**Kick-off: left below-elbow arm prosthesis with a multi-grip hand**

Our partner clinics fit adults who have lost a hand below the elbow. Their wearers want to pinch, grip and carry with a muscle-controlled hand of small adult size. We plan 200 arms a year, and aim at a works cost below €6,000 each.

**Hand**
- Five digits that close independently, from open to fist in 1 s without load.
- 1.5 N m peak at the root joint of each digit.
- The thumb opposes the fingers, and also goes aside for a flat hand. Its base survives 3 N m sideways.
- At most 170 mm from wrist face to longest fingertip, and 85 mm across the knuckles.
- At most 550 g for the hand, 950 g for the whole arm.

**Loads**
- A 35 kg bag hooked on the four fingers, static, without using current.
- 90 kg leaned on the closed fist.

**Wrist**
- The wearer turns it with the other hand, to within 10° of any angle. It then holds against 1 N m.
- The hand comes off without tools, with the other hand alone, and never by turning.

**Fit**
- Each socket follows a cast. On our reference wearer the limb ends 137 mm behind the wrist face; the elbow is 59 mm wide at its bony points and 50 mm just above them.
- It takes two of the clinics' muscle electrodes, 27 x 18 x 9.5 mm, for 5 to 19 V.

**Supply and surroundings**
- 7.4 V nominal, to suit the clinics' test sets; 8 hours of daily use on a charge.
- Sweat, rain and splashes. Skin contact to ISO 10993.

**Service**
- A clinic replaces a damaged finger without sending the hand back.

The designer's answer:

**What a hooked bag does to a finger**

1. *The drive must lock itself.* 35 kg is 343 N, or 86 N a finger. At the middle joint of the longest finger, 40 mm from the knuckle, that makes 86 x 0.040 = 3.4 N m, over twice the 1.5 N m that the motor must give. A plain gear train would run backwards, and brakes cost room and money. I take a worm with a lead angle of 4.9°.

2. *The width sets the drive's size.* 85 mm for four fingers leaves about 21 mm each. I make the fingers 16.6 mm wide at the knuckle, about 18 mm apart, each straddling a gear housing 10 mm wide. A 10 mm motor lies behind each knuckle.

3. *Worm or lead screw?* A screw pushing a 10 mm crank needs 36 mm of motor, 6 of bearing, 14 of travel and 8 of nut: 64 mm of the 76 between wrist and knuckle. That crowds out the wrist's leads and the board's plugs. The worm sits over its wheel, so the motor ends 47.5 mm behind the knuckle.

**One cartridge for five digits**

4. *Ratio and torque.* The bought gear motor gives 0.056 N m at 0.6 A and 0.17 N m at 1.7 A. With 24 teeth on a single-start worm and an estimated 37% efficiency, the knuckle gets 0.056 x 24 x 0.37 = 0.5 N m rated and 1.5 N m peak. Free speed is 480 / 24 = 20 rpm, or 120°/s. I count on 115°/s.

5. *Worm's thrust.* The hook load gives 3.4 / 0.0072 = 472 N. A 3 x 8 x 3.5 thrust ball bearing holds 720 N. The motor's shaft only turns the worm and takes no thrust.

6. *A cheap part breaks first.* A fall can exceed any motor torque. Two 1.7 mm brass pins join wheel and hub at 4.5 mm radius. At 5 N m each bears 5 / 0.0045 / 2 = 555 N, or 245 MPa, and shears. The clinic fits new pins.

7. *Materials.* A case-hardened 16MnCr5 worm runs on a phosphor-bronze wheel. The housing is aluminium, for stiffness between worm and wheel, and of the 7075 alloy for strength. The bronze lid is also the hub's second bearing.

**Fingertips without motors**

8. *A rod bends the middle joint.* A second motor in each finger would be 36 mm long in a segment of 33 to 40 mm, and would add four drives to the cost. A crossed rod of 1.5 mm spring steel curls the tip about 1.1 times as fast as the knuckle. The pad then gives 1.5 / (0.065 + 1.1 x 0.028) = 16 N. A slot in the rod lets a knock fold the tip, and a tension spring brings it back.

**A thumb that goes aside**

9. *Bend by motor, swing by hand.* A sixth drive would add cost and mass for a motion used only between grips. The thumb carries the common cartridge inside it and pinches with 1.5 / 0.068 = 22 N. Disc springs press a face cam onto two rollers, which holds two positions 68° apart.

10. *Sideways load.* A dog on the cam ends the swing. At 3 N m it bears 3000 / 5.4 = 555 N over 5.7 x 2 mm, or 49 MPa. The other way, the cam gives at an estimated 1.6 N m.

**A wrist that turns but never lets go**

11. *Latch, not bayonet.* A bayonet opens by turning, which the wearer does all day. Here a round barb snaps into a sprung bronze latch that bites 1.6 mm at any angle. Only a sunk button under the forearm frees it.

12. *Clicks.* Four sprung balls run over 24 seats, which gives a click every 15°. A four-pole coaxial connector passes current at any angle.

**Current and cables**

13. *4 A through the wrist.* Five motors at 1.7 A would draw 8.5 A, and the coaxial connector bears 4 A. So all close together at 0.6 A, 3 A in all, and are then drawn tight two at a time, 3.4 A.

14. *Battery.* A two-cell 2200 mAh pack, 62 mm long, fits between wrist and limb. Only the thumb's leads cross moving joints; a rib clamps them, and they loop inside the rubber gaiter at its root.

**Holding on to the arm**

15. *Two sockets.* The inner one fits the limb; the outer one carries wrist and battery. The rigid mouth is 61 mm wide, so the 59 mm elbow passes. Two foam pads close it to 50 mm above the bony points. The electrodes hang in rubber diaphragms that press them on the skin.

**Making 200 a year**

- *Sintered PA12:* sockets, covers, finger segments, thumb frame, cradle. Sockets differ for each wearer. The other eight shapes would need moulds at perhaps €8,000 each, €320 an arm in the first year. Pin holes are sized in jigs.
- *Milled 7075:* chassis, gear housings, thumb yoke. Inner corners are rounded for the cutter, and the heels of the housings' feet to match.
- *Bronze:* worm wheels are turned and hobbed; gear lids and latch are milled.
- *Turned:* worm, hubs, caps, bushes, wrist rings, plug and receiver. Hubs and caps are broached from bar already hardened and tempered, so the hexagons don't distort.
- *Pressed NBR:* tip pads, sleeve, gaiter, keypad. It takes glue.
- *Laser cut and joggled:* rods.
- *Bought:* motors, thrust bearings, disc springs, pins, screws, seals, electrodes, battery, connectors.
- *Against water:* the three boards and the motors' encoder boards are lacquered, with their soldered leads; sockets, switches and moving parts are masked. The plugs are filled with silicone-free contact grease, so that they still come apart in the clinic and the gaiter's glue still holds.

**Assembly and service**

1. Bond the lamination ring, with connector post, cradle and battery, into the outer socket. Swing in the inner socket.
2. Fit the power panel, latch and receiver.
3. Build each cartridge: bushes, wheel on its hub, worm, thrust bearing, rear bush, motor, lid.
4. Add rod, inner segment, shaft and caps, then the spring and fingertip.
5. Screw the chassis to the wrist. Fit the thumb, then the board.
6. Push each finger back against the wall of its seat, and fit its one screw and one plug.
7. Close the covers and bond the gaiter. Click the hand on, and screw in the button.

**Check against the brief**

- *Length and width:* met, 152 mm of 170 and 74 mm of 85.
- *Mass:* estimated at 500 g for the hand and 920 g in all, without the shoulder strap; to be weighed with it.
- *Closing in 1 s:* met, 90 / 115 = 0.78 s.
- *Independent digits, thumb opposed and aside:* met; opposed, its pad meets index and middle finger.
- *1.5 N m:* reached by calculation with nothing to spare; the efficiency is to be tested.
- *Thumb, 3 N m:* to be tested; by calculation the dog bears it at both ends of the swing.
- *35 kg hook:* missed on a straight hanging arm. Wrist and fingers are sized for it while the four share it evenly: the longest one's shear pins go at 5 / 0.040 = 125 N, against its 86. How unevenly a handle can load them must be worked out before release. But the foam pads let go at an estimated 60 N. With the elbow bent, the brim behind it helps. Before release, a strap from the outer socket to a shoulder saddle must carry bag and arm, 343 + 9 = 352 N; it may weigh more than the 30 g left under 950. If so, and if the strap counts as part of the arm, which is still to be asked, the sockets must get lighter by the difference. Its anchors on the 2.4 mm nylon wall, and a way past the elbow that holds both straight and bent, have to be worked out on a wearer. Creep of the worms under vibration is to be tested.
- *90 kg on the fist:* to be tested. The housings' noses lead only in a full fist, and a hard flat table meets the middle one first. That one, or another when the fist tilts, can then bear all 883 N, not 221, and the wearer falls if it gives way. So each housing's foot stands against a wall of its seat, which takes the push; with play behind the foot, the screw would bear it across. The load still tips the housing onto a strip about 1 mm wide at the foot's heel, with 883 x 0.0104 = 9.2 N m, and so pulls the screw, 4.5 mm before the middle of that strip, with 2.0 kN. A countersunk M2.5 of class 10.9 breaks at about 2.8 kN. That is not much to spare: each finger's screw and seat must be tested with the whole load before release.
- *Wrist angle:* met, within 7.5° of any angle, where 10° is allowed. *Wrist, 1 N m:* to be tested; 1.2 is estimated, much of it friction.
- *Hand off without tools, never by turning:* met. Pressing and pulling with one hand is to be tested.
- *Limb and electrodes:* met on the reference sizes: the socket's hollow ends 137 mm behind the wrist face, and the electrodes get 7.4 V, within their 5 to 19.
- *7.4 V:* met, with two cells of 3.7 V. *8 hours:* to be tested; 2200 mAh allows 275 mA on average.
- *Rain and sweat:* to be tested. The covers are open round the fingers, so the hand is not for immersion. Rain gets in there too, so boards and encoders are lacquered and the plugs greased.
- *ISO 10993:* to be tested on the sockets' lacquer, foam and rubber.
- *Finger replaced in the clinic:* met, but both covers must come off, so the gaiter's bond is peeled first.
- *€6,000:* not costed; bought parts, machining, sintering and assembly have yet to be priced. The common cartridge, hand-swung thumb and absence of moulds for hard plastics serve it.
- *Weak spot:* when the shear pins go in a fist, the rod pulls about 690 N, and the nylon round the joint pin bears about 70 MPa. Sintered PA12 has a strength of about 48, so the holes will widen. So will those of the rod's pin in the fingertip, at 690 / (5.4 x 2) = 64 MPa. Metal bushes in cheeks and fingertip, or thicker pins, must be designed in and then tested.
- *Not yet in the model:* the shoulder strap.

design.py (build123d, millimetres) builds the pieces and their assembly, and ends with product, the parts list, where each made piece names the folder of its shop programs. Its other words: bodies: what moves as one, the first standing still; joins: how the copies of a body hold; joints: a tree, each at 0 in the pose drawn; stops: copies that meet at the end of a range; loops: pins that close a linkage; couples: gears, screws, belts and cables; followers: pushed along until they touch; springs: their two ends; order: each copy with the way it comes from, and how far; show: about six seconds of the product at work; stands: false if it is held, hung or bolted down; mounted: what a wall, door or bench holds; slings: cloth or cord fast to two bodies; bends: pressed aside as the other moves; carries: the load of its use; yearly: how many are made in a year; spec: the ratings, loads, sizes and flows of such a product; drives: what moves each axis; tools: tool points with their payload; harnesses: wires and cables with their ends, holds and runs, cut to length. Part 1 of 4:

FILE: design.py
"""Left below-elbow myoelectric prosthesis: a modular five-motor hand on a quick-disconnect wrist and a double-walled socket."""

import math
from functools import cache
from itertools import accumulate

from build123d import *


# Hand frame: X from the wrist to the fingertips, Y toward the little finger, Z out of the back of the hand.
AXIS_HEIGHT = 37.4
HAND = Location(Plane((0, 0, AXIS_HEIGHT), x_dir=(-1, 0, 0), z_dir=(0, -1, 0)))
ALONG = Location(Plane.YZ)  # lays a piece's own axis along +X
ACROSS, OPPOSITE, UNDER = Rot(-90, 0, 0), Rot(90, 0, 0), Rot(180, 0, 0)  # along +Y, -Y, -Z
CUT, KEEP = Mode.SUBTRACT, Mode.INTERSECT
LEAD_IN, BOND_PLAY = 0.3, 0.02  # chamfer of seats and spigots; play of bonded bushes

# Fingers: knuckle (X, Y, Z), fan and roll, length of the inner segment, knuckle angle as posed. In a fist, neighbours pass 1.2 apart or more.
LONG, MEDIUM, SHORT = 40, 37, 33
FINGERS = {"index": ((76, -27.6, 2.5), (-7, 10), MEDIUM, 27), "middle": ((76.5, -9.4, 5), (-2.5, 6), LONG, 31),
           "ring": ((75, 9, 5), (2, 2), MEDIUM, 30), "little": ((72, 27.3, 2.5), (6, -2), SHORT, 28)}
KNUCKLE_TRAVEL = 90
STALL_TORQUE, HOOK_KG, KNUCKLE_KG = 1.5, 35, 90  # N m at each knuckle; static loads on the hooked fingers and on the knuckle bars

# Drive cartridge, shared by all five digits: origin on the knuckle axis, lid toward +Y
# A case-hardened, polished worm runs in EP grease on a throated bronze wheel, along lines 8 mm long in all: 540 MPa at the peak torque, 310 at the rated one.
# The teeth's roots bear 105 MPa at the peak torque, 240 under the hook load at the fingers' crooks (3.4 N m), and 350 when the shear pins go; the bronze yields at 450.
MODULE, TEETH, WORM_PD, WHEEL_W, BACKLASH, PRESSURE, CASE_DEPTH = 0.6, 24, 7, 4.4, 0.06, 20, 0.15
CENTRES = (MODULE * TEETH + WORM_PD) / 2
LEAD, HELIX = math.pi * MODULE, math.degrees(math.atan(MODULE / WORM_PD))  # 4.9 degrees: the worm locks itself
WORM_R, WORM_ROOT, WORM_HALF = WORM_PD / 2 + MODULE, WORM_PD / 2 - 1.25 * MODULE, 3.4
WHEEL_R, THROAT_R, HOB_R, WORM_ROOM_D = MODULE * (TEETH + 3) / 2, WORM_PD / 2 - MODULE, WORM_PD / 2 + 1.25 * MODULE, 8.4
# The wheel sits loose on its hub, and drives it through two brass pins. They bear 73 MPa at the peak torque and shear at 5 N m, 52 N on a straight finger's pad,
# before teeth, thrust bearing, shaft or rod yield. The digit then swings free, and the clinic fits new pins.
WHEEL_BORE, SHEAR_PIN, SHEAR_HOLE_D, SHEAR_FLOOR, SHEAR_ANGLES = 9, (1.7, 3.5), 1.75, 2.8, (135, 315)  # in gaps that never mesh
# Gripping and carrying push the worm back on a thrust ball bearing, BA 3 (720 N static; 690 when the pins shear), whose seat centres itself on the balls.
THRUST_BEARING, THRUST_X, RUNNING_PLAY, END_PLAY = (3, 8, 3.5), -4.9, 0.03, 0.1  # bore, outside, width
FRONT_BUSH, FRONT_BUSH_X, KNUCKLE_BUSH, KNUCKLE_BUSH_Y = (2.5, 6, 2.5), 4.4, (6, 8, 2.6), 1.85
KNUCKLE_SEAT_D, REAR_BUSH_X, REAR_SHOULDER = KNUCKLE_BUSH[1] + BOND_PLAY, THRUST_X - THRUST_BEARING[2], -9.9
FRONT_JOURNAL_R, REAR_JOURNAL_R, HUB_R = ((size[0] - RUNNING_PLAY) / 2 for size in (FRONT_BUSH, THRUST_BEARING, KNUCKLE_BUSH))
WORM_END, WORM_SLOT, TANG_W, TANG_L = -11.2, 1.6, 1, 1.5  # the worm's end and the floor of its slot stay clear of the motor's shaft, which takes no thrust
WORM_PROFILE = [(0, 6.8), (FRONT_JOURNAL_R - LEAD_IN, 6.8), (FRONT_JOURNAL_R, 6.5), (FRONT_JOURNAL_R, FRONT_BUSH_X - END_PLAY), (2.3, FRONT_BUSH_X - END_PLAY), (2.3, 3.9),
                (WORM_R, WORM_HALF), (WORM_R, -WORM_HALF), (2.35, -WORM_HALF), (2.35, THRUST_X), (REAR_JOURNAL_R, THRUST_X), (REAR_JOURNAL_R, WORM_END), (0, WORM_END)]
# The shaft slides by hand through hub and caps, which are broached after their heat treatment, and is set in a retaining compound that takes up the play.
# Its ends stay 0.16 clear of the screws' heads, so that the screws draw both caps tight against the hub.
HUB_HALF, HUB_COLLAR, SHAFT_AF, SHAFT_D, SHAFT_HALF, SHAFT_THREAD, SHAFT_SINK_D = 5.3, KNUCKLE_BUSH_Y - END_PLAY / 2, 3.5, 3.95, 7.2, 3.8, 2.6
HOUSING_HALF, DRUM_R, BAR_ROUND = 5, 9.5, 4.8
BAR_TAIL, BAR_NOSE, BAR_HIGH, BAR_LOW, BAR_UNDER, NOSE_R, CHIN_R, TAIL_R = -17.2, 11, 17.9, 15.8, -3.5, 9, 6, 4.4
BOSS_D, BOSS_FROM, BOSS_TO, TAIL_UNDER = 13, -14.5, -8.5, 15.9
FOOT_END, FOOT_UNDER, FOOT_TOP, FOOT_SCREW_X, FOOT_THREAD = -22, -4, 4.8, -17, 5.6
# One finger can bear the whole fist's 883 N: the wall behind its foot takes the push, and the screw, of class 10.9, is pulled with 2.0 kN.
FOOT_SCREW_D, FOOT_CORE_D, FOOT_HOLE_D = 2.5, 2.05, 2.9  # M2.5 takes the 1.5 key of the cover screws
GEAR_ROOM_R, GEAR_ROOM_FLOOR, BEARING_LIP_D = 8.3, -2.4, 7
LID_R, LID_SEAT, LID_FACE, LID_FLAT, LID_EAR, LID_EAR_R, LID_PLAY = 8.7, 3.05, 4.15, 7, (-10.8, 2), 2.2, 0.02  # the flat of its spigot clears the worm
LID_STEP = (3.7, 7.6)  # inside, the lid is cut back to this Y above this Z, for the worm
BASE_PIN_D, BASE_PIN_END, BASE_EYE_R = 2.8, 5.2, 2.45
ROD_RELIEF, DRUM_FACE, RELIEF_FACE = (-3.5, 6.5), 3.45, 3.65  # housing and lid are cut down before this X and under this Z, to these Y
# The motor is tightened onto the flange of the rear bush, which lies on a shoulder; the sizes alone give the worm its end play.
# Its flats lie behind the end of the foot, so that a 9 mm spanner goes on at any angle.
MOTOR_D, MOTOR_L, MOTOR_FACE, MOTOR_THREAD, MOTOR_PITCH, MOTOR_FLATS = 10, 36, -11.5, 3.5, 0.5, (9, -11, -17)
MOTOR_PROFILE = [(4.7, 0), (5, -0.3), (5, -17.2), (4.7, -17.5), (5, -17.8), (5, -33), (4.8, -33.2), (4.8, -MOTOR_L), (0, -MOTOR_L),
                 (0, -3.05), (1.8, -3.05), (1.8, 0)]  # gearhead, motor, encoder
WORM_BORES = [(MOTOR_D, REAR_SHOULDER - 0.8), (MOTOR_D - MOTOR_PITCH, REAR_SHOULDER), (WORM_ROOM_D + BOND_PLAY, FRONT_BUSH_X),
              (FRONT_BUSH[1] + BOND_PLAY, FRONT_BUSH_X + FRONT_BUSH[2]), (5.5, 7.5)]
REAR_BUSH_PROFILE = [(THRUST_BEARING[0] / 2, REAR_BUSH_X), (WORM_ROOM_D / 2 - LEAD_IN, REAR_BUSH_X), (WORM_ROOM_D / 2, REAR_BUSH_X - LEAD_IN),
                     (WORM_ROOM_D / 2, REAR_SHOULDER), (4.7, REAR_SHOULDER), (4.7, MOTOR_FACE), (THRUST_BEARING[0] / 2, MOTOR_FACE)]
REAR_MOUTH_D = 8.7  # of the lead-in on the bush's shoulder
CAP_D, CAP_FLANGE, CAP_HOLE_D, CAP_HOLE_R = 12, 0.8, 1.2, 4.4
LOBE_R, FLUTE_R, FLUTE_AT, LOBE_BED = 5.5, 1.6, 5.4, 0.2  # six lobes, bedded in epoxy, spread the knuckle's torque in the nylon

# Finger segments. Rows: x, y0, y1, z0, z1, fullness
FORK_GAP, FORK_HALF, CHEEK_R, CROTCH, FORK_BEVEL = 5.4, 8.3, 8.5, 11.6, 7.9
JOINT_GAP, JOINT_HALF, TONGUE_HALF, TONGUE_R, LUG_GAP, JOINT_CLEAR = 4.4, 7.1, 4.15, 6.5, 2.4, 7.7
JOINT_PIN_D, JOINT_PIN_L, SMALL_PIN_D, SMALL_PIN_L, PIN_PLAY, PIN_ACCESS, PINNING_BEND = 2, 14, 1.5, 7.5, 0.1, 0.35, 33
ROD_PIN_D, PIN_HOLE_D, ROD_HOLE_D, KNOCK_OUT_D = 2, 1.45, 1.95, 1  # the small pins are pressed down to a shoulder, and can be pushed out from behind it
SIZING = 0.03  # holes for pins are sintered that much small, and then sized in a jig
ROD_BASE, ROD_CRANK = (5.6, 30), (5.2, -50)  # radius and angle of the rod's pins about knuckle and middle joint
# The joggle bends the rod: 235 MPa at the peak torque (215 N), and 475 (finger straight) to 755 (fist) when the pins shear; the strip yields at 965.
ROD_T, ROD_EYE_R, ROD_SLOT, ROD_Y, ROD_FLATS, ROD_BEND_R, ROD_NOTCH_R = 1.5, 2.1, 3, 3.7, (13.2, 8.5), 6, 3.2
ROD_JOGGLE, ROD_WAIST = ROD_Y + ROD_T / 2, (12.3, 1.05, 16)  # the waist passes the spring in a fist: place from the rod's end, edge, radius
ROD_GAP, ANCHOR_PIN_END = 1.05, 2.9  # half the rod's slit in the outer segment; floor of the hole for the spring's anchor
PALM_SLOT = (17, 6.4, 1)  # from the middle joint, width, corner
SPRING_CRANK, SPRING_ANCHOR = (4.7, 145), (-18.5, 3.95)  # the anchor is measured from the middle joint
FINGER_SPRING = dict(wire=0.55, outer=4.4, active_coils=18, free_length=15.7, fitted_length=18.9, ends="hooks", initial_tension=1.5)  # 2.4 N open, 8 N curled
HOOK_DEPTH = 1.1  # from each end of the spring to its pin
OUTER_ROWS = [(4, -6.7, 6.7, -5.4, 6.7, 4.5), (12, -6.6, 6.6, -5.9, 6.4, (4.5, 3.2)), (20, -6.4, 6.4, -7.2, 5, (4.5, 2.8)),
              (28, -6.1, 6.1, -9, 2.4, (4, 2.6)), (35.5, -5.6, 5.6, -9.8, -1.2, (3.2, 2.5))]
FINGERTIP_ROUND, SEAM_W = 4, 0.5
SHOULDER_LINE = ((4.8, 9), (9.6, -9))  # where the outer segment clears the cheeks
PAD_START, PAD_SLOPE, PAD_SCREW_X, PAD_BOSS = (10.5, -3.2), 8, 3.2, (5.4, 0.8)  # the screw sits on a sunk boss, its head 0.8 under the rubber
WHORL_X, WHORLS, WHORL_W = 14.5, ((2.4, 1.3), (4.6, 2.7), (6.8, 4.1)), 0.6  # oval grooves of the pad
NAIL = ((31, 0, 0.45), 24, 10, 8.6)  # middle, slope, length, width

# Thumb: its cartridge points the motor at the tip and climbs round a wheel that is fixed in the yoke
SWING_AXIS, THUMB_X, THUMB_OFFSET = (-5, -15.5), 27, 14
OPPOSED, SWING_TRAVEL, THUMB_OPEN, THUMB_TRAVEL = -8, 68, 42, 60  # opposed, its pad meets index and middle finger; swung aside, the index's flank
THUMB_SEAM, SLEEVE_WALL, HEEL_ROUND, THUMB_TIP_ROUND = -38, 1.3, 18, 8
SLEEVE_STRETCH = 0.15  # the sleeve is stretched over its frame, and peels off for service
SLEEVE_ROWS = [(THUMB_SEAM, -9.5, 9.5, -2, 19.5, 2.6, 8.7), (-28, -9.4, 10.6, -6.5, 20.2, (2.8, 2.3), 9), (-18, -9.8, 13, -12.5, 20.8, (2.9, 2.5), 7),
               (-8, -11, 15.6, -16.5, 21, 2.9, 3), (20, -11.5, 17, -18, 20.4, 2.8, 1.2)]
THUMB_TIP_ROWS = [(-76, -7, 7, -1, 14, 2.4), (-60, -8.6, 8.6, -2.6, 17.4, 2.5), (-49, -9.4, 9.4, -2.8, 19.8, 2.6), (THUMB_SEAM - 0.1, -9.3, 9.3, -1.8, 19.2, 2.6)]
THUMB_NOSE_ROWS = [(-68, -4.5, 4.5, 1.4, 12.4, 2.4), (-56, -6.2, 6.2, 0.5, 15.6, 2.6), (-48, -7.2, 7.2, 0.1, 17.2, 2.7), (THUMB_SEAM + 1, -7.5, 7.5, -0.1, 17.5, 2.7)]
FRAME_END, FRAME_SCREW_Z, TIP_SCREW, TIP_INSERT_Y = -12.8, -7.5, (-50, 8, 12.5), 6  # the tip's screws stand 2 further out, past the motor
# Two dowels through frame and foot carry the pinch: 22 N at the pad is 6 MPa in the nylon, and 20 when the pins shear. The frame stands clear of the motor all round.
FRAME_PIN, FRAME_PINS, FRAME_LUG_R, MOTOR_CLEAR = (2.5, 18), [(-11.3, -9, -1.9), (-20, -7.5, -1.9)], 3.5, 0.6
LEAD_HOLD, LEAD_D = (-17, 6, 3.8), 1.9  # a rib of the frame clamps the thumb's leads to the foot of its gear housing
THUMB_RIBS, RIB_SLANT = range(-83, -54, 4), 62
RIB_FIELD = [(-73.5, -6), (-45.5, -6), (-48.5, 2), (-55, 9.5), (-62, 13), (-73.5, 10)]
PAD_SEAM = [(-43.5, -6), (-47, 2.5), (-53, 9.5), (-57.5, 14.5), (-64, 21)]  # the line that borders the thumb's pad
YOKE_FROM, YOKE_TO, YOKE_BACK, YOKE_TOP, YOKE_CHEEK_R = -6.7, 13.6, -3.8, 3.8, 6.5
YOKE_GAP = HUB_HALF + 0.06  # the fork slides over the hub, and its screws draw the cheeks in
PIVOT_D, PIVOT_PLAY, BOLT_HEAD_D = 4, 0.05, 6
# Face cam: six disc springs (245 N) press two grooves of the cam in turn onto two rollers in the yoke's end, 5.8 from the axis. The grooves' edges rise at 37 degrees:
# 1.1 N m without friction and 1.6 greased, which is 27 N at the pad. A dog on the cam ends the swing, and the cam's flat top bears on the chassis.
DISC_SPRING, DISCS, STACK_L = (4.2, 12, 0.5), 6, 3.8  # bore, outside, thickness; the stack is 5.1 long when free
ROLLER, CAM_LIFT, CAM_T, CAM_R, CAM_HALF, DOG_H = (2.5, 5), 0.25, 2.6, 8.4, 11, 2.2
MAGNET_X, MAGNET, MAGNET_POCKET = 8.2, (5, 5), 3.8  # it stands proud of the yoke, toward the Hall switch
# The gaiter is a closed boot. Its rim is bonded to the palm shell; its cuff is bonded in a groove of the thumb's sleeve, behind a bead, and both peel off together.
# All round, its folds hold 12% more rubber than the farthest pose of the thumb draws out (22 to 46), so they only bend and never stretch.
GAITER_ANGLE, GAITER_LAP, GAITER_T, GAITER_SLACK, GAITER_BELLY, FOLDS = -35, 2.8, 1, 1.12, 0.5, 3
CUFF_AT, CUFF_TILT, CUFF_H, CUFF_GROOVE, CUFF_BEAD = 20, (14, -14), 3.5, 0.4, (-1.6, -0.7)
GAITER_RIM = [(5.6, 110), (5.8, 135), (7.5, 155), (12.5, 166), (20, 171.5), (29, 173), (38, 172), (47.5, 169), (52.5, 159),
              (51, 142), (48.5, 119), (47, 92), (44, 66), (37.5, 55), (29, 55), (20, 58), (12, 67), (7, 86)]  # X, degrees from Y toward the palm

# Chassis and main board. The plate is weakest at the leads' notch, W = 94 mm3: half a body's weight across the knuckles is 270 MPa there.
FLANGE_FROM, FLANGE_TO, FLANGE_R, FLANGE_HALF, FLANGE_TOP, FLANGE_UNDER = 2.5, 6.8, 22, 19.5, 12.5, -21.5
PLATE_UNDER, PLATE_TOP, BAR_BOTTOM, BAR_FRONT, BAR_BACK = -2, 3, -5, -12.6, 48
PLATE_PLAN = [(FLANGE_TO, -FLANGE_HALF), (13, -FLANGE_HALF), (17, -24), (BAR_BACK, -28.5), (66, -31), (66, 30.4), (BAR_BACK, 28.2), (17, 24), (13, FLANGE_HALF), (FLANGE_TO, FLANGE_HALF)]
RIB_Y, LUG_FROM, LUG_TO, LUG_HALF, LUG_UNDER, CORNER_R, DEEP_CORNER_R, SEAT_PLAY = (15, FLANGE_HALF), 35.1, 39.6, 4, -19.7, 1.6, 3.2, 0.05
# The thumb's bolt goes in from the fingers' side: its head runs in the lug and draws the yoke against the springs, until its shoulder meets the flange.
BOLT_X, CAM_X, BOLT_SLOT = THUMB_X - YOKE_FROM, FLANGE_TO + STACK_L, (1, 1)
BOLT_SHOULDER, BOLT_TOP, SHANK_R, BOLT_HEAD_R = FLANGE_TO - BOLT_X, LUG_TO - BOLT_X, (PIVOT_D - PIVOT_PLAY) / 2, (BOLT_HEAD_D - PIVOT_PLAY) / 2
BOLT_THREAD = (BOLT_SHOULDER - 1.1, BOLT_SHOULDER - 4.2)
BOLT_PROFILE = [(0, BOLT_TOP), (BOLT_HEAD_R - LEAD_IN, BOLT_TOP), (BOLT_HEAD_R, BOLT_TOP - LEAD_IN), (BOLT_HEAD_R, 0), (SHANK_R, 0), (SHANK_R, BOLT_SHOULDER), (1.15, BOLT_SHOULDER),
                (1.15, BOLT_THREAD[0]), (1.5, BOLT_THREAD[0]), (1.5, BOLT_THREAD[1] + 0.4), (1.1, BOLT_THREAD[1]), (0, BOLT_THREAD[1])]
MODULE_GRIP, MODULE_HEAD_ROOM = 3.2, 6.5  # under the one screw of each finger module
LEAD_WAY = (14, 9, -0.5)  # end, width and floor of the notch for the wrist's leads
THUMB_SOCKET, HALL_SWITCH = (16.5, 10.5), (17, -8)  # on the board's underside, in windows of the plate
FINGER_SOCKETS, WRIST_SOCKET, KEYPAD_SOCKET = [(19.5, y) for y in (-18.6, -8.6, 8.6, 18.6)], (34.5, -2.3), (44, -0.5)
BOARD_Z, BOARD_T, BOARD_SCREWS = 3.6, 1, [(17.5, 0), (45, -19.5), (45, 19.5)]
BOARD_PLAN = [(7, -18.5), (14, -18.5), (14, -24), (48.5, -24), (48.5, 24), (14, 24), (14, 18.5), (7, 18.5), (7, 4), (13, 4), (13, -4), (7, -4)]

# Covers. Rows: x, y0, y1, z0, z1, fullness above and below, height of the widest line
HAND_ROWS = [(2.5, -25.5, 25.5, -25.5, 25.5, 2, 0), (12, -27.2, 28.4, -24.5, 25.2, (2.4, 2.15), 3.5), (26, -30.3, 31.2, -22, 24.4, (3, 2.5), 8.5),
             (42, -33.5, 33.2, -16, 23.2, (3.2, 3.3), 9), (54, -35.9, 34.7, -10.5, 22.7, (3.2, 5), 9), (70, -38.2, 35.8, -8.5, 22.2, (3.2, 6), 9)]
BACK_FLUTES = (16, 60, 0.55)  # three hollows between the lines of the knuckle bars: they begin at this X, and by the next are that deep
COVER_WALL, PARTING, FRONT_EDGE, FRONT_SCALLOP, COVER_PLAY, NOTCH_W = 1.3, 2, -10.8, 0.9, 0.3, 8
PANEL_X, PANEL_L, PANEL_W, PANEL_TOP, PANEL_R, KEYPAD_T, BUTTON_Y, BUTTON_D = 12.5, 34, 10.5, 24.9, 48, 0.9, 12, 7.5
LIGHT_PIPE, PANEL_RIM = (2.5, 4.5), (0.7, 0.25)  # width and depth of the step round the keypad
BUTTON_BOARD_Z, BUTTON_BOARD_T, BUTTON_SCREW_Y, SWITCH_H, BUTTON_SOCKET = 18.3, 0.8, 6, 2.1, (5.6, 0)
BUTTON_BOARD_PLAN = [(-4.5, -15), (4.5, -15), (4.5, -4.5), (9, -4.5), (9, 4.5), (4.5, 4.5), (4.5, 15), (-4.5, 15)]
FRONT_SCREWS, WRIST_SCREWS, PALM_SCREWS = [(56.5, -17.3), (54, 16.2)], [(8.2, 23.2)], [(59, -1), (50, 26)]
FLANK_SCREW, FLANK_GRIP, TAB_T = (8, -22.8, -1.6), 1.2, 3  # on the thumb's side the screw lies across, clear of the gaiter, and goes into a tab of the back cover
LIP_FROM, LIP_TO, LIP_H, LIP_T, LIP_PLAY = 12.5, 56, 1.6, 0.9, 0.2  # the palm shell laps inside the back cover along both flanks
FRONT_SEAT, WRIST_SEAT, POST_D, HEAD_ROOM_D = -7, -2, 5, 4.4  # heights of the screws' seats

# Wrist. Profiles are (radius, X)
BUSHING_SEAT_R = 5 + BOND_PLAY / 2
RING_PROFILE = [(BUSHING_SEAT_R, -1), (12.45, -1), (12.75, -0.7), (12.75, 0), (25.35, 0), (25.75, 0.4), (25.75, 2.1), (25.35, 2.5), (23.7, 2.5), (23.7, 4), (23.4, 4.3),
                (22.4, 4.3), (22.1, 4), (22.1, 2.5), (BUSHING_SEAT_R, 2.5)]
# Quick-disconnect wrist. Four greased balls, 7.4 N each, click in seats whose edges rise at 50 degrees: about 1.2 N m with the seal's drag.
BOLT_CIRCLE_R, BALL_D, BALL_HOLE_D, BALL_LIP, DETENT_SEAT_D, CLICKS = 17.5, 3, 3.1, (2.85, 0.2), 2.3, 24  # a lip keeps each ball in while the hand is off
CHASSIS_BOLTS, RING_BOLTS, DETENTS = (30, 150, 210, 330), (90, 270), (60, 120, 240, 300)  # degrees from Y toward Z
DETENT_SPRING = dict(wire=0.45, outer=3, active_coils=5, free_length=6.9, fitted_length=5.2, ends="closed")  # the ball nests in its end coil
RECEIVER_FACE, RECEIVER_END, RECEIVER_THREAD, RECEIVER_R, PILOT_R = -7.15, -17, (40, 1, -7.5, -14.5), 15, 19.2
RECEIVER_PROFILE = [(RECEIVER_R + 0.6, RECEIVER_FACE), (19.4, RECEIVER_FACE), (20, RECEIVER_FACE - 0.6), (20, RECEIVER_THREAD[3]), (PILOT_R, RECEIVER_THREAD[3]),
                    (PILOT_R, RECEIVER_END), (RECEIVER_R, RECEIVER_END), (RECEIVER_R, RECEIVER_FACE - 0.6)]
# The plug's cone pushes the sprung latch aside, at any angle, and the latch snaps into a groove that runs all round: no turn of the wrist frees the hand.
# Only the sunk button under the forearm does, while it is held down and the hand is pulled. 343 N is 39 MPa on the latch.
# The latch's springs (19 N at rest, 30 pressed) overcome its friction under the detents (11 N) anywhere in its travel, and a ramp under the barb draws a lifted plug home again.
BARB_R, BARB_RAMP, LATCH_BITE, LATCH_TRAVEL, LATCH_T, LATCH_PLAY = 9, (0.8, 0.25), 1.8, 1.9, 4, 0.1
LATCH_EYE_R = BARB_R + 0.3  # with the button down, the eye is centred on the barb
LATCH_ROOM, LATCH_FLOOR, LATCH_MID = (28.8, 27.2, 2.6), RECEIVER_END - LATCH_T - LATCH_PLAY, RECEIVER_END - LATCH_T / 2  # length, width, corner
LATCH_SPRING, LATCH_SPRING_Y = dict(wire=0.5, outer=3, active_coils=12, free_length=13.2, fitted_length=10, ends="closed"), 9.4
STEM_D, STEM_THREAD, STEM_SEAL, STEM_SEAL_AT, RELEASE_D, RELEASE_TOP, RELEASE_T, RELEASE_SLOT = 3, 3.2, (2, 0.6), 20.5, 10, 26.9, 1.1, (1, 0.5)
PLUG_R, PLUG_BORE_R, PLUG_FLANGE, PLUG_END, SEAL_X = 14.97, 12.8, -7, -26, -3.5
BARB_X = RECEIVER_END - LATCH_T - RUNNING_PLAY
PLUG_PROFILE = [(13.1, 0), (20.7, 0), (21, -0.3), (21, -2.5), (20.1, -2.5), (20.1, -4.5), (21, -4.5), (21, -6.7), (20.7, PLUG_FLANGE), (PLUG_R, PLUG_FLANGE),
                (PLUG_R, -16.1), (PLUG_R - 0.5, -16.6), (BARB_R - LATCH_BITE, -16.6), (BARB_R - LATCH_BITE, BARB_X), (BARB_R - BARB_RAMP[0], BARB_X),
                (BARB_R, BARB_X - BARB_RAMP[1]), (BARB_R, -21.8), (7, PLUG_END), (5.25, PLUG_END), (5.25, -15), (PLUG_BORE_R, -15), (PLUG_BORE_R, -0.3)]
LAMINATION_R, LAMINATION_END, WELL_R, WELL_FLOOR = 23.75, -30, 9.5, -26.6
LAMINATION_PROFILE = [(21.8, -0.3), (25.6, -0.3), (26, -0.7), (26, -3), (LAMINATION_R, -3), (LAMINATION_R, -10), (22.75, -10), (22.75, -13), (LAMINATION_R, -13),
                      (LAMINATION_R, -23), (22.75, -23), (22.75, -26), (LAMINATION_R, -26), (LAMINATION_R, LAMINATION_END + 0.5), (23.25, LAMINATION_END), (4, LAMINATION_END),
                      (4, WELL_FLOOR), (WELL_R, WELL_FLOOR), (WELL_R, RECEIVER_END), (PILOT_R + RUNNING_PLAY, RECEIVER_END), (PILOT_R + RUNNING_PLAY, -15.5),
                      (20.2, -15.5), (20.2, -13), (20, -13), (20, -7.5), (21.3, -7.5), (21.3, -1.3)]  # its grooves key the epoxy that bonds it in the socket
POST_PROFILE = [(0, -3), (1.6, -3), (2, -3.5), (2, -17), (4, -19), (4, LAMINATION_END), (7, LAMINATION_END), (7, -33), (0, -33)]
POST_THREAD = (8, 0.5, WELL_FLOOR, LAMINATION_END)
BRUSH_R, BRUSHES = 2.3, (-5, -8, -11, -14)  # only the bushing's sprung brushes touch the post: they follow 0.3 of offset, and the wrist's fits add up to 0.15
BUSHING_PROFILE = [(0, 2.5), (5, 2.5), (5, -1), (5.6, -1), (5.6, -2), (5, -2), (5, -16), (BRUSH_R, -16), (BRUSH_R, -2.5), (0, -2.5)]

# Sockets. Rings: upper point (X, Y), lower point (X, Y), half width, height of the ears over the epicondyles
OUTER_RINGS = [((-3, -26), (-3, 26), 26, 0), ((-20, -25.7), (-20, 27.5), 26.4, 0), ((-41, -25.7), (-42, 29.4), 27.2, 0), ((-65, -26.8), (-66, 31.7), 28.6, 0),
               ((-90, -28.8), (-92, 34.1), 30.4, 0), ((-115, -31.5), (-120, 36.2), 32.4, 0), ((-139, -34.2), (-148, 37.4), 34.4, 0), ((-157, -35.9), (-175, 36.9), 36, 0),
               ((-168, -37), (-200, 33.4), 37, 0), ((-174, -38.5), (-221, 25.3), 37.5, 1), ((-177.5, -41), (-237, 13.8), 37.5, 4), ((-180, -44.7), (-244, 3.8), 37.2, 6.6),
               ((-182.5, -48.9), (-248.3, -7.5), 36.7, 9.5)]
INNER_RINGS = [((-134, -12), (-134.5, -5), 3.5, 0), ((-137, -20), (-139, 3), 11, 0), ((-146, -27), (-151, 12), 18, 0), ((-159, -31), (-172, 19), 22, 0),
               ((-170, -33), (-195, 21), 24.5, 0), ((-177, -35.3), (-215, 16), 28, 1), ((-180.5, -38.5), (-230, 7), 31, 4), ((-183, -43), (-240, -4), 32.6, 9),
               ((-184.8, -46.6), (-246.8, -14.4), 33.2, 14)]
BRIM_RING, BRIM_R = ((-190.5, -53.5), (-252, -18), 34.6, 14.5), 3.7
OUTER_WALL, INNER_WALL, EAR_SKEW = 2.4, 3, 0.35
BAND_PLAY = 0.3  # under its bead, a band of the inner socket lies flush on the outer one's rim
EAR_HOLLOWS = (0, 0, 0, 1, 0.2, 0.3)  # at the last rings the flanks are hollowed for the epicondyles, 59 wide; the rigid mouth above them is 61 x 64
# Two foam pads close the mouth to 50. The epicondyles pass them at half their thickness, 40 N each (200 kPa): about 60 N puts the arm on or takes it off, and it weighs 9.
EAR_PAD, EAR_PAD_AT, EAR_PAD_SLOPE, EAR_PAD_CREST, EAR_PAD_BACK = (32, 10, 3), (-222.7, -43.6), -27.5, 25, 33.5  # length, height, round
SOCKET_SCREWS = [((-185, -42.2, 16.9), (0.7, -0.5, 0.5)), ((-239.5, 2, 16.8), (-0.6, 0.6, 0.6))]  # seat and direction, mirrored on both flanks
SOCKET_LANDS, LAND_D, WASHER = (3, 3, 7.2, 7.2), 7.5, (3.2, 7, 0.5)  # where the two sockets meet under each seat
SPOT_FACES = (10.5, 10.5, 19, 19)  # on the inner socket; the rear ones slide past their lands as it is swung in
INSERT_BOSS = [(0, 0), (4, 0), (4, -2.7), (2.6, -3.5), (0, -3.5)]  # keeps the screw's tip off the skin
ELECTRODE, ELECTRODE_AT, ELECTRODE_SLOPE = (27, 18, 9.5), (-177, -6, 19.8), 12
ELECTRODE_PLAY, MOUNT_Z, MOUNT_T, MOUNT_WEB, MOUNT_LAP, MOUNT_COLLAR = 0.4, 5, 0.8, 3, 1.5, (0.8, 1.2)  # each electrode hangs in a rubber diaphragm, about 4 N a mm
BATTERY, BATTERY_FROM, CRADLE_R, CRADLE_WALL, CRADLE_SCREW_R, CRADLE_THREAD = (62, 20, 35), -44, 22.2, 1.5, 19.5, 3.2
POWER_PANEL_AT, POWER_PANEL_ROLL, POWER_PANEL_SLOPE = (-90, 32.4), -15, 5
POWER_PANEL, POWER_WINDOW, POWER_BOARD, POWER_BOARD_Z = (64, 26, 2), (45, 19), (43, 17.5, 1.6), -8.5
PANEL_SCREW_X, POWER_SCREW_X, POWER_SWITCH_X, CHARGE_X = 27, 18.5, 7, -7.5
# One sheet of closed-cell foam seals the panel's rim (3.5 wide), the switch's top and the charge socket's flange. Bosses round the screws stop it at 35% of squeeze,
# 22 to 47% on the sintered seat; its 45 N bow the aluminium panel by 0.04.
GASKET_T, GASKET_GAP, KNOB_SLOT, STOP_BOSS_D, CHARGE_HOLE_D = 2, 1.3, (7.4, 3.2), 4.4, 8.4
PANEL_CORNER, PANEL_BEVEL, POST_TAP = 9, 0.8, (4.1, 5)  # depths of thread and core hole in the board's posts
PANEL_SEAT = -POWER_PANEL[2] - GASKET_GAP
POWER_SOCKETS = [(10.5, 0), (-2, 0), (-12, 4), (-12, -4)]  # wrist, battery and the electrodes, under the power board

VOLTS, MOTOR_AMPS = 7.4, 0.6  # at the rated torque

# Pins of the plugs, from pin 1
WRIST_NETS, BATTERY_NETS, KEYPAD_NETS = ["VBAT", "VBAT", "EMG1", "EMG2", "GND", "GND"], ["PACK", "PACK", "NTC", "GND", "GND"], ["LOCK", "MODE", "LAMP", "GND"]


def motor_nets(n):
    return [f"MA{n}", f"MB{n}", "GND", "+3V3", f"QA{n}", f"QB{n}"]


# ---------------------------------------------------------------- shapes that several pieces use
def polar(radius, angle):
    return radius * math.cos(math.radians(angle)), radius * math.sin(math.radians(angle))


def block(x0, x1, y0, y1, z0, z1):
    return Solid.make_box(abs(x1 - x0), abs(y1 - y0), abs(z1 - z0), Plane((min(x0, x1), min(y0, y1), min(z0, z1))))


def rod(d, start, end):
    way = Vector(end) - Vector(start)
    return Solid.make_cylinder(d / 2, way.length, Plane(start, z_dir=way))


def countersink(d, at, inward):
    """The 90 degree seat of an ISO 10642 head for a screw of diameter d."""
    return Solid.make_cone(1.12 * d + 1, d / 2, 0.62 * d + 1, Plane(Vector(at) - Vector(inward), z_dir=inward))


def lead_in(d, at, inward):
    """The chamfer at the mouth of a bore."""
    return Solid.make_cone(d / 2 + LEAD_IN, d / 2 - LEAD_IN, 2 * LEAD_IN, Plane(at, z_dir=inward))


def side(y):
    """The plane of the side view (X, Z) at that Y; it extrudes toward -Y."""
    return Plane.XZ.offset(-y)


def turned(profile):
    with BuildPart() as part:
        with BuildSketch(Plane.XZ):
            Polygon(*profile, align=None)
        revolve(axis=Axis.Z)
    return part.part


def full(row):
    n = row[5] if isinstance(row[5], tuple) else (row[5], row[5])
    return (*row[:5], *n, row[6] if len(row) > 6 else (row[3] + row[4]) / 2)


def section(x, y0, y1, z0, z1, above, below, mid, flutes=None):
    """The outline across X: fullness 2 is an ellipse, 6 nearly a rectangle."""
    points, count = [], 64 if flutes else 32
    depth = flutes[2] * max(x - flutes[0], 0) / (flutes[1] - flutes[0]) if flutes else 0
    for k in range(count):
        c, s = polar(1, 360 * k / count - 90)
        n, high = (above, z1 - mid) if s > 0 else (below, mid - z0)
        reach = (abs(c) ** n + abs(s) ** n) ** (-1 / n)
        dip = depth * math.cos(math.tau * c * reach) ** 2 if s > 0 and abs(c * reach) < 0.75 else 0
        points.append(Vector(x, (y0 + y1) / 2 + (y1 - y0) / 2 * c * reach, mid + high * s * reach - dip))
    return Wire([Edge.make_spline(points, periodic=True, parameters=list(range(count + 1)))])


def rounded(row, depth, barrel):
    """Rows that close an end over depth, as a dome or as a barrel about Y."""
    x, y0, y1, z0, z1, above, below, mid = row
    y, rows = (y0 + y1) / 2, []
    for f in (0.15, 0.3, 0.45, 0.6, 0.72, 0.83, 0.92, 0.98, 1):
        wide = 1 - 0.12 * (1 - f) ** 2 if barrel else f
        rows.append((x + depth * (1 - math.sqrt(1 - f * f)), y + (y0 - y) * wide, y + (y1 - y) * wide, mid + (z0 - mid) * f, mid + (z1 - mid) * f, above, below, mid))
    return rows


def even(rows, count):
    """Rows at even steps, on curves that pass through the given ones and never overshoot them."""
    steps = [math.hypot(b[0] - a[0], max(abs(v - u) for u, v in zip(a[1:5], b[1:5]))) for a, b in zip(rows, rows[1:])]
    rates = [[(v - u) / h for u, v in zip(a, b)] for a, b, h in zip(rows, rows[1:], steps)]
    slopes = [rates[0], *([2 * p * q / (p + q) if p * q > 0 else 0 for p, q in zip(a, b)] for a, b in zip(rates, rates[1:])), rates[-1]]
    out = []
    for i in range(count):
        s, k = i * sum(steps) / (count - 1), 0
        while k < len(steps) - 1 and s > steps[k]:
            s, k = s - steps[k], k + 1
        t, h = s / steps[k], steps[k]
        out.append([(1 + 2 * t) * (1 - t) ** 2 * a + t * (1 - t) ** 2 * h * p + t * t * (3 - 2 * t) * b + t * t * (t - 1) * h * q
                    for a, b, p, q in zip(rows[k], rows[k + 1], slopes[k], slopes[k + 1])])
    return out


def body(rows, wall=0, start=0, end=0, barrel=False, past=0, count=20, flutes=None):
    """A smooth solid along X, wall inside the rows. start and end round it off over that depth; a square end runs on by past."""
    rows = [full(r) for r in rows]
    near = [(rows[max(k - 1, 0)], rows[min(k + 1, len(rows) - 1)]) for k in range(len(rows))]
    rows = [(r[0], *(r[i] + wall * math.hypot(1, (b[i] - a[i]) / (b[0] - a[0])) * (1 if i % 2 else -1) for i in range(1, 5)), *r[5:]) for r, (a, b) in zip(rows, near)]
    for way, depth in ((1, start), (-1, end)):
        first, *rest = rows[::way]
        first = (first[0] + way * (wall if depth else -past), *first[1:])
        rows = ((rounded(first, way * (depth - wall), barrel) if depth else [first]) + rest)[::way]
    return Solid.make_loft([section(*r, flutes) for r in even(rows, count)])


def ring(upper, lower, half, ear, out=0, up=0, count=20):
    """A section of a socket, grown by out and moved toward the mouth by up."""
    a, b = Vector(*upper, 0), Vector(*lower, 0)
    across = (b - a).normalized()
    onward, points = Vector(-across.Y, across.X, 0), []
    for k in range(count):
        c, s = polar(1, 180 + 360 * k / count)
        points.append((a + b) / 2 + across * ((b - a).length / 2 + out) * c + Vector(0, 0, (half + out) * s) + onward * (up + ear * s * s * (1 + EAR_SKEW * c)))
    return Wire([Edge.make_spline(points, periodic=True, parameters=list(range(count + 1)))])


def skinned(runs, caps):
    """The solid that the lofts through each run of rings and the flat caps enclose."""
    faces = [face for run in runs for face in Shell.make_loft(run, ruled=len(run) == 2).faces()]
    solid = Solid(Shell(faces + caps))
    return solid.fix() if solid.volume > 0 else Solid(solid.wrapped.Complemented()).fix()


# ---------------------------------------------------------------- where things stand, in the hand's frame
def knuckle(finger):
    at, (fan, roll), _, _ = FINGERS[finger]
    return Pos(*at) * Rot(0, 0, fan) * Rot(roll, 0, 0)


def rod_length(length):
    (bx, bz), (cx, cz) = polar(*ROD_BASE), polar(*ROD_CRANK)
    return round(math.hypot(length + cx - bx, cz - bz), 1)


def linkage(length, bend):
    """The middle joint's angle, and the rod's slope against the inner segment, when the knuckle is bent that far."""
    bx, bz = polar(ROD_BASE[0], ROD_BASE[1] + bend)
    span, crank = math.hypot(bx - length, bz), ROD_CRANK[0]
    angle = math.degrees(math.atan2(bz, bx - length) + math.acos((span ** 2 + crank ** 2 - rod_length(length) ** 2) / (2 * span * crank))) - 360
    cx, cz = polar(crank, angle)
    return ROD_CRANK[1] - angle, math.degrees(math.atan2(bz - cz, length + cx - bx))


def inner(finger):
    return knuckle(finger) * Rot(0, FINGERS[finger][3], 0)


def outer(finger):
    _, _, length, bend = FINGERS[finger]
    return inner(finger) * Pos(length, 0, 0) * Rot(0, linkage(length, bend)[0], 0)


def at_side(point, y=0):
    return Pos(point[0], y, point[1])


def rod_place(finger):
    _, _, length, bend = FINGERS[finger]
    return knuckle(finger) * at_side(polar(*ROD_BASE), ROD_Y) * Rot(0, bend + linkage(length, bend)[1], 0) * ACROSS


def spring_ends(finger):
    return inner(finger) * Pos(FINGERS[finger][2], 0, 0) * at_side(SPRING_ANCHOR), outer(finger) * at_side(polar(*SPRING_CRANK))


def spring_place(finger):
    a, b = (end.position for end in spring_ends(finger))
    way = (b - a).normalized()
    return Location(Plane((a + b) / 2 - way * FINGER_SPRING["fitted_length"] / 2, x_dir=Plane(knuckle(finger)).y_dir.cross(way), z_dir=way))


def on_wrist(x, radius=0, angle=0):
    return Pos(x, *polar(radius, angle)) * ALONG


def thumb_place(swing, opening):
    return YOKE * Rot(swing, 0, 0) * Pos(0, 0, THUMB_OFFSET) * Rot(0, opening, 0)


YOKE = Pos(THUMB_X, *SWING_AXIS) * Rot(OPPOSED, 0, 0) * Rot(0, 180, 0)
THUMB = thumb_place(0, THUMB_OPEN)
CUFF = YOKE * Pos(0, 0, CUFF_AT) * Rot(*CUFF_TILT, 0)
GAITER = Pos(0, *SWING_AXIS) * Rot(GAITER_ANGLE, 0, 0) * UNDER
PAD = at_side(PAD_START) * Rot(0, PAD_SLOPE, 0)
PANEL_ROLL = Rot(POWER_PANEL_ROLL, 0, 0)
POWER = PANEL_ROLL * Pos(*POWER_PANEL_AT, 0) * Rot(0, 0, -POWER_PANEL_SLOPE) * ACROSS
ELECTRODES = [Pos(*ELECTRODE_AT[:2], s * ELECTRODE_AT[2]) * Rot(90 - 90 * s, 0, 0) * Rot(0, ELECTRODE_SLOPE, 0) for s in (1, -1)]
EARS = [Pos(*EAR_PAD_AT) * Rot(0, 0, EAR_PAD_SLOPE) * Rot(roll, 0, 0) for roll in (0, 180)]
SOCKET_SEATS = [Location(Plane((x, y, s * z), z_dir=(u, v, s * w))) for (x, y, z), (u, v, w) in SOCKET_SCREWS for s in (1, -1)]
DETENT_DROP = math.sqrt(BALL_D ** 2 - DETENT_SEAT_D ** 2) / 2  # a ball's centre over the edge of its seat
FLANK = Pos(*FLANK_SCREW) * OPPOSITE
LATCH = PANEL_ROLL * ALONG  # its X points to the button
CAM = Pos(CAM_X, *SWING_AXIS) * ALONG
ROLLER_X = THUMB_X - CAM_X - CAM_T - ROLLER[0] / 2 + CAM_LIFT  # in the yoke
SWING_ENDS = (OPPOSED, OPPOSED - SWING_TRAVEL)


# ---------------------------------------------------------------- drive cartridge
def lid_outline(play=0):
    with BuildSketch() as outline:
        Circle(LID_R + play)
        with BuildLine():
            Line((0, 0), LID_EAR)
        SlotArc(outline.consolidate_edges(), 2 * (LID_EAR_R + play))
        fillet([v for v in outline.vertices() if v.X < 0 and abs(math.hypot(v.X, v.Y) - LID_R - play) < 0.01], 1.6 - play)
    return outline.sketch


def housing_blank():
    """The outside of the gear housing: bar, drum, motor boss and foot."""
    with BuildPart() as blank:
        with BuildSketch(Plane.XZ) as bar:
            Polygon((BAR_TAIL, BAR_UNDER), (BAR_NOSE, BAR_UNDER), (BAR_NOSE, BAR_LOW), (BAR_TAIL, BAR_HIGH), align=None)
            fillet(bar.vertices().group_by(Axis.X)[-1].sort_by(Axis.Y)[-1], NOSE_R)
            fillet(bar.vertices().group_by(Axis.X)[-1].sort_by(Axis.Y)[0], CHIN_R)
        extrude(amount=HOUSING_HALF, both=True)
        fillet([e for face in blank.faces().filter_by(Axis.Y) for e in face.edges() if e.center().X > BAR_TAIL + 1], BAR_ROUND)
        with BuildSketch():
            with Locations((BAR_TAIL, 0)):
                Rectangle(2 * (BOSS_FROM - BAR_TAIL), 4 * HOUSING_HALF)
            with Locations((BAR_TAIL + TAIL_R + 0.1, 0)):
                Circle(TAIL_R, mode=CUT)
        extrude(amount=2 * BAR_HIGH, mode=CUT)
        add(block(FOOT_END, BOSS_FROM, -BOSS_D, BOSS_D, BAR_UNDER - 1, TAIL_UNDER), mode=CUT)
        with BuildSketch(Plane.XZ) as drum:
            Circle(DRUM_R)
            Polygon((FOOT_END, FOOT_UNDER), (0, FOOT_UNDER), (0, FOOT_TOP), (FOOT_END, FOOT_TOP), align=None)
            fillet([v for v in drum.vertices() if abs(v.Y - FOOT_UNDER) < 0.01 and v.X > -DRUM_R], CORNER_R)
        extrude(amount=HOUSING_HALF, both=True)
        heel = [e for e in blank.edges().filter_by(Axis.Z) if e.center().X < FOOT_END + 0.01 and abs(e.center().Y) > HOUSING_HALF - 0.01]
        fillet(heel, CORNER_R)  # clears the corners of the seat, so that the foot bears on its wall
        add(rod(BOSS_D, (BOSS_FROM, 0, CENTRES), (BOSS_TO, 0, CENTRES)))
    return blank.part


def make_gear_housing():
    with BuildPart() as housing:
        add(housing_blank())
        add(block(ROD_RELIEF[0], 2 * BAR_NOSE, DRUM_FACE, BOSS_D, -2 * DRUM_R, ROD_RELIEF[1]), mode=CUT)
        extrude(side(LID_SEAT) * lid_outline(LID_PLAY), amount=-HOUSING_HALF, mode=CUT)
        add(rod(2 * GEAR_ROOM_R, (0, GEAR_ROOM_FLOOR, 0), (0, HOUSING_HALF, 0)), mode=CUT)
        add(rod(KNUCKLE_SEAT_D, (0, -KNUCKLE_BUSH_Y - KNUCKLE_BUSH[2], 0), (0, 0, 0)), mode=CUT)
        add(lead_in(KNUCKLE_SEAT_D, (0, GEAR_ROOM_FLOOR, 0), (0, -1, 0)), mode=CUT)
        add(rod(BEARING_LIP_D, (0, -BOSS_D, 0), (0, 0, 0)), mode=CUT)
        for d, end in WORM_BORES:
            add(rod(d, (BOSS_FROM, 0, CENTRES), (end, 0, CENTRES)), mode=CUT)
        add(lead_in(REAR_MOUTH_D - 2 * LEAD_IN, (REAR_SHOULDER, 0, CENTRES), (1, 0, 0)), mode=CUT)
        add(rod(FOOT_SCREW_D, (FOOT_SCREW_X, 0, FOOT_UNDER), (FOOT_SCREW_X, 0, FOOT_UNDER + FOOT_THREAD)), mode=CUT)
        add(rod(FOOT_CORE_D, (FOOT_SCREW_X, 0, FOOT_UNDER), (FOOT_SCREW_X, 0, FOOT_UNDER + FOOT_THREAD + 1)), mode=CUT)
        add(rod(1.6, (LID_EAR[0], -BOSS_D, LID_EAR[1]), (LID_EAR[0], LID_SEAT, LID_EAR[1])), mode=CUT)
    return housing.part

def make_thumb_gear_housing():
    with BuildPart() as housing:
        add(make_gear_housing())
        with BuildSketch(Plane.XZ):
            with Locations(*[at[::2] for at in FRAME_PINS]):
                Circle(FRAME_PIN[0] / 2)
        extrude(amount=HOUSING_HALF, both=True, mode=CUT)
    return housing.part


def make_gear_lid():
    """Bronze: it is the hub's second bearing, and carries the rod's pin."""
    with BuildPart() as lid:
        extrude(side(LID_FACE) * lid_outline(), amount=LID_FACE - LID_SEAT)
        with BuildSketch(side(LID_SEAT)):
            Circle(GEAR_ROOM_R - LID_PLAY)
            with Locations((0, LID_FLAT)):
                Rectangle(2 * LID_R, LID_R, align=(Align.CENTER, Align.MIN), mode=CUT)
        extrude(amount=LID_SEAT + GEAR_ROOM_FLOOR)
        chamfer(lid.edges().group_by(Axis.Y)[0], LEAD_IN / 2)
        add(rod(KNUCKLE_BUSH[1], (0, KNUCKLE_BUSH_Y, 0), (0, LID_SEAT, 0)))
        add(rod(KNUCKLE_BUSH[0], (0, 0, 0), (0, LID_FACE, 0)), mode=CUT)
        add(lead_in(KNUCKLE_BUSH[0], (0, KNUCKLE_BUSH_Y, 0), (0, 1, 0)), mode=CUT)
        add(block(-LID_R, LID_R, 0, *LID_STEP, LID_R + 1), mode=CUT)
        with BuildSketch(side(LID_FACE)):
            with Locations(ROD_RELIEF):
                RectangleRounded(3 * LID_R, 3 * LID_R, CORNER_R, align=(Align.MIN, Align.MAX))
        extrude(amount=LID_FACE - RELIEF_FACE, mode=CUT)
        add(at_side(LID_EAR) * rod(1.8, (0, 0, 0), (0, LID_FACE, 0)), mode=CUT)
        add(at_side(polar(*ROD_BASE)) * rod(BASE_PIN_D, (0, RELIEF_FACE, 0), (0, BASE_PIN_END, 0)))
    return lid.part


def bush_profile(size):
    bore, outside, width = size
    return [(bore / 2, width), (outside / 2, width), (outside / 2, 0), (bore / 2 + LEAD_IN, 0), (bore / 2, LEAD_IN)]


def make_front_bush():
    return turned(bush_profile(FRONT_BUSH))


def make_knuckle_bush():
    return turned(bush_profile(KNUCKLE_BUSH))


def make_rear_bush():
    return turned(REAR_BUSH_PROFILE)


def worm_groove(radius):
    """Half the width of the worm's groove at that radius."""
    return LEAD / 4 + (radius - WORM_PD / 2) * math.tan(math.radians(PRESSURE))


def make_worm():
    over = WORM_R + 0.1
    with BuildPart() as groove:
        with BuildSketch(Plane.XZ):
            Polygon((WORM_ROOT, -worm_groove(WORM_ROOT)), (over, -worm_groove(over)), (over, worm_groove(over)), (WORM_ROOT, worm_groove(WORM_ROOT)), align=None)
        sweep(path=Edge.make_helix(LEAD, LEAD, WORM_PD / 2), is_frenet=True)
    with BuildPart() as worm:
        add(turned(WORM_PROFILE), rotation=(0, 0, 45))
        for k in range(-3, 3):
            add(Pos(0, 0, k * LEAD) * groove.part, mode=CUT)
        add(block(-WORM_R, WORM_R, -TANG_W / 2, TANG_W / 2, WORM_END, WORM_END + WORM_SLOT), mode=CUT)
    return worm.part


def wheel_flank(radius, y):
    """The angle from the middle of a gap to its flank, at that radius and that far from the wheel's middle plane, as the worm's thread sweeps it."""
    reach = []
    for k in range(-160, 161):
        near, x = polar(radius, k / 4)
        if (r := math.hypot(CENTRES - near, y)) < HOB_R + 0.001:
            thread = (LEAD + BACKLASH) / 2 - worm_groove(r) + LEAD * math.atan2(y, CENTRES - near) / math.tau
            reach.append(k / 4 + math.degrees((thread - x) / (MODULE * TEETH / 2)))
    return max(reach)


def make_worm_wheel():
    with BuildPart() as gap:
        for y in (0.26 * WHEEL_W * k for k in range(-2, 3)):
            root = CENTRES - math.sqrt(HOB_R ** 2 - y ** 2)
            radii = [root + (WHEEL_R + 0.1 - root) * share for share in (0, 0.15, 0.35, 0.55, 0.8, 1)]
            with BuildSketch(Plane.XY.offset(y)):
                with BuildLine():
                    near, far = Spline(*[polar(r, wheel_flank(r, y)) for r in radii]), Spline(*[polar(r, -wheel_flank(r, -y)) for r in radii])
                    Line(near @ 0, far @ 0)
                    Line(near @ 1, far @ 1)
                make_face()
        loft()
    with BuildPart() as wheel:
        Cylinder(WHEEL_R, WHEEL_W)
        Torus(CENTRES, THROAT_R, mode=CUT)
        Hole(WHEEL_BORE / 2)
        with PolarLocations(0, TEETH):
            add(gap.part, mode=CUT)
        add(rod(SHEAR_HOLE_D, *(polar(CENTRES, angle) for angle in SHEAR_ANGLES)), mode=CUT)
    return wheel.part


def hub_profile():
    seat = (WHEEL_BORE - BOND_PLAY) / 2
    half = [(0, HUB_HALF), (HUB_R - LEAD_IN, HUB_HALF), (HUB_R, HUB_HALF - LEAD_IN), (HUB_R, HUB_COLLAR), (seat - LEAD_IN, HUB_COLLAR), (seat, HUB_COLLAR - LEAD_IN)]
    return half + [(seat, -HUB_COLLAR), (HUB_R, -HUB_COLLAR), (HUB_R, -HUB_HALF), (0, -HUB_HALF)]


def make_wheel_hub():
    with BuildPart() as hub:
        add(turned(hub_profile()))
        with BuildSketch():
            RegularPolygon(SHAFT_AF / 2, 6, major_radius=False)
        extrude(amount=HUB_HALF, both=True, mode=CUT)
        for angle in SHEAR_ANGLES:
            add(rod(SHEAR_HOLE_D, polar(SHEAR_FLOOR, angle), polar(WHEEL_BORE, angle)), mode=CUT)
    return hub.part


def make_shear_pin():
    with BuildPart() as pin:
        Cylinder(SHEAR_PIN[0] / 2, SHEAR_PIN[1], align=(Align.CENTER, Align.CENTER, Align.MIN))
    return pin.part


def make_knuckle_shaft():
    with BuildPart() as shaft:
        Cylinder(SHAFT_D / 2, 2 * SHAFT_HALF)
        chamfer(shaft.edges().filter_by(GeomType.CIRCLE), LEAD_IN)
        with BuildSketch():
            RegularPolygon((SHAFT_AF - BOND_PLAY) / 2, 6, major_radius=False)
        extrude(amount=SHAFT_HALF, both=True, mode=KEEP)
        for way in (1, -1):
            add(rod(2, (0, 0, way * SHAFT_HALF), (0, 0, way * (SHAFT_HALF - SHAFT_THREAD))), mode=CUT)
            add(lead_in(SHAFT_SINK_D - 2 * LEAD_IN, (0, 0, way * SHAFT_HALF), (0, 0, -way)), mode=CUT)
            add(rod(1.6, (0, 0, way * SHAFT_HALF), (0, 0, way * (SHAFT_HALF - SHAFT_THREAD - 0.7))), mode=CUT)
    return shaft.part


def lobes(play=0):
    with BuildSketch() as outline:
        Circle(LOBE_R + play)
        with PolarLocations(FLUTE_AT, 6):
            Circle(FLUTE_R - play, mode=CUT)
    return outline.sketch


def make_knuckle_cap():
    with BuildPart() as cap:
        with BuildSketch(Plane.XY.offset(FORK_HALF)):
            Circle(CAP_D / 2)
        extrude(amount=-CAP_FLANGE)
        chamfer(cap.edges().sort_by(Axis.Z)[-1], 0.2)
        extrude(Pos(0, 0, HUB_HALF) * lobes(), amount=FORK_HALF - CAP_FLANGE - HUB_HALF)
        with BuildSketch():
            RegularPolygon(SHAFT_AF / 2, 6, major_radius=False)
            with PolarLocations(CAP_HOLE_R, 6, start_angle=30):
                Circle(CAP_HOLE_D / 2)
        extrude(amount=FORK_HALF, mode=CUT)
        add(countersink(2, (0, 0, FORK_HALF), (0, 0, -1)), mode=CUT)
    return cap.part


# ---------------------------------------------------------------- fingers
def inner_rows(length):
    return [(-CHEEK_R, -FORK_HALF, FORK_HALF, -8.4, 9.2, 5, 0), (8, -8.1, 8.1, -7.8, 9.8, (4.2, 4.5), 0), (14, -7.3, 7.3, -6.8, 8.6, (3.2, 4), 0),
            (0.6 * length + 1, -6.1, 6.1, -6, 7.3, (3, 3.6), 0), (length - 6, -6.7, 6.7, -6.2, 7.2, 3.6, 0), (length + 6.6, -JOINT_HALF, JOINT_HALF, -6.5, 6.8, 4.5, 0)]


def pin_hole(floor, d=PIN_HOLE_D):
    """The stepped hole of a small pin that goes in along +Y as far as floor."""
    r, way_in, mouth = (d - SIZING) / 2, (d + PIN_ACCESS) / 2, floor - SMALL_PIN_L
    return ACROSS * turned([(0, -10), (way_in, -10), (way_in, mouth), (r, mouth + 0.2), (r, floor), (KNOCK_OUT_D / 2, floor), (KNOCK_OUT_D / 2, 10), (0, 10)])


def inner_segment(length):
    anchor_x, anchor_z = length + SPRING_ANCHOR[0], SPRING_ANCHOR[1]
    with BuildPart() as segment:
        add(body(inner_rows(length), start=CHEEK_R, end=6.6, barrel=True, count=30))
        with BuildSketch():  # the fork round the gear housing
            with Locations((CROTCH - 20, 0)):
                SlotOverall(40, 2 * FORK_GAP)
        extrude(amount=20, both=True, mode=CUT)
        for z, grow in ((FORK_BEVEL - 0.3, -0.3), (FORK_BEVEL + 2.5, 2.5)):  # its rim is bevelled on the back
            with BuildSketch(Plane.XY.offset(z)):
                with Locations((CROTCH - 20, 0)):
                    SlotOverall(40 + 2 * grow, 2 * (FORK_GAP + grow))
        loft(ruled=True, mode=CUT)
        with BuildSketch(Plane.XY.offset(BAR_UNDER)):  # and square on the palm side
            RectangleRounded(2 * CROTCH + 0.4, 2 * FORK_GAP, CORNER_R)
        extrude(amount=-10, mode=CUT)
        with BuildSketch(Plane.XZ):  # room for the drum
            Circle(DRUM_R + 0.4)
        extrude(amount=FORK_GAP, both=True, mode=CUT)
        for way in (1, -1):  # seats of the caps
            add(rod(CAP_D + 0.2, (0, way * (FORK_HALF - CAP_FLANGE), 0), (0, way * 2 * FORK_HALF, 0)), mode=CUT)
        extrude(Plane.XZ * lobes(LOBE_BED), amount=FORK_HALF, both=True, mode=CUT)
        add(block(length - JOINT_CLEAR, length + 10, -JOINT_GAP, JOINT_GAP, -10, 10), mode=CUT)
        for x, y1, z0, z1 in ((5, 5.6, -0.8, 7.2), (18, 5.5, -2.9, 3.7), (length - 7, 2.7, -5.9, 1.8)):  # the rod's way
            with BuildSketch(Plane.YZ.offset(x)):
                Polygon((-1, z0), (y1, z0), (y1, z1), (-1, z1), align=None)
        loft(ruled=True, mode=CUT)
        add(block(anchor_x - 0.8, anchor_x + 2.5, 0, ROD_Y - 0.2, anchor_z - 0.4, anchor_z + 1.5))  # bears the far end of the spring's pin, above the rod
        for x, grow in ((anchor_x - 2.2, 0), (length - 7, 0.5)):  # the spring's room
            with BuildSketch(Plane.YZ.offset(x)):
                with Locations((0, anchor_z - 0.6 * grow)):
                    Circle(2.4 + grow)
        loft(mode=CUT)
        with BuildSketch():  # slot on the palm side
            with Locations((length, 0)):
                RectangleRounded(*PALM_SLOT, align=(Align.MAX, Align.CENTER))
        extrude(amount=-10, mode=CUT)
        add(rod(JOINT_PIN_D - SIZING, (length, -10, 0), (length, 10, 0)), mode=CUT)
        add(Pos(anchor_x, 0, anchor_z) * pin_hole(ANCHOR_PIN_END), mode=CUT)
        with BuildSketch(Pos(length, 0, 0) * Rot(0, PINNING_BEND, 0) * Location(Plane.XZ)):  # the rod's pin goes in through one cheek and out through the other
            with Locations(polar(ROD_CRANK[0] + 1, ROD_CRANK[1])):
                SlotCenterToCenter(2, ROD_HOLE_D + PIN_ACCESS, rotation=ROD_CRANK[1])
        extrude(amount=10, both=True, mode=CUT)
    return segment.part


def make_inner_segment_long():
    return inner_segment(LONG)
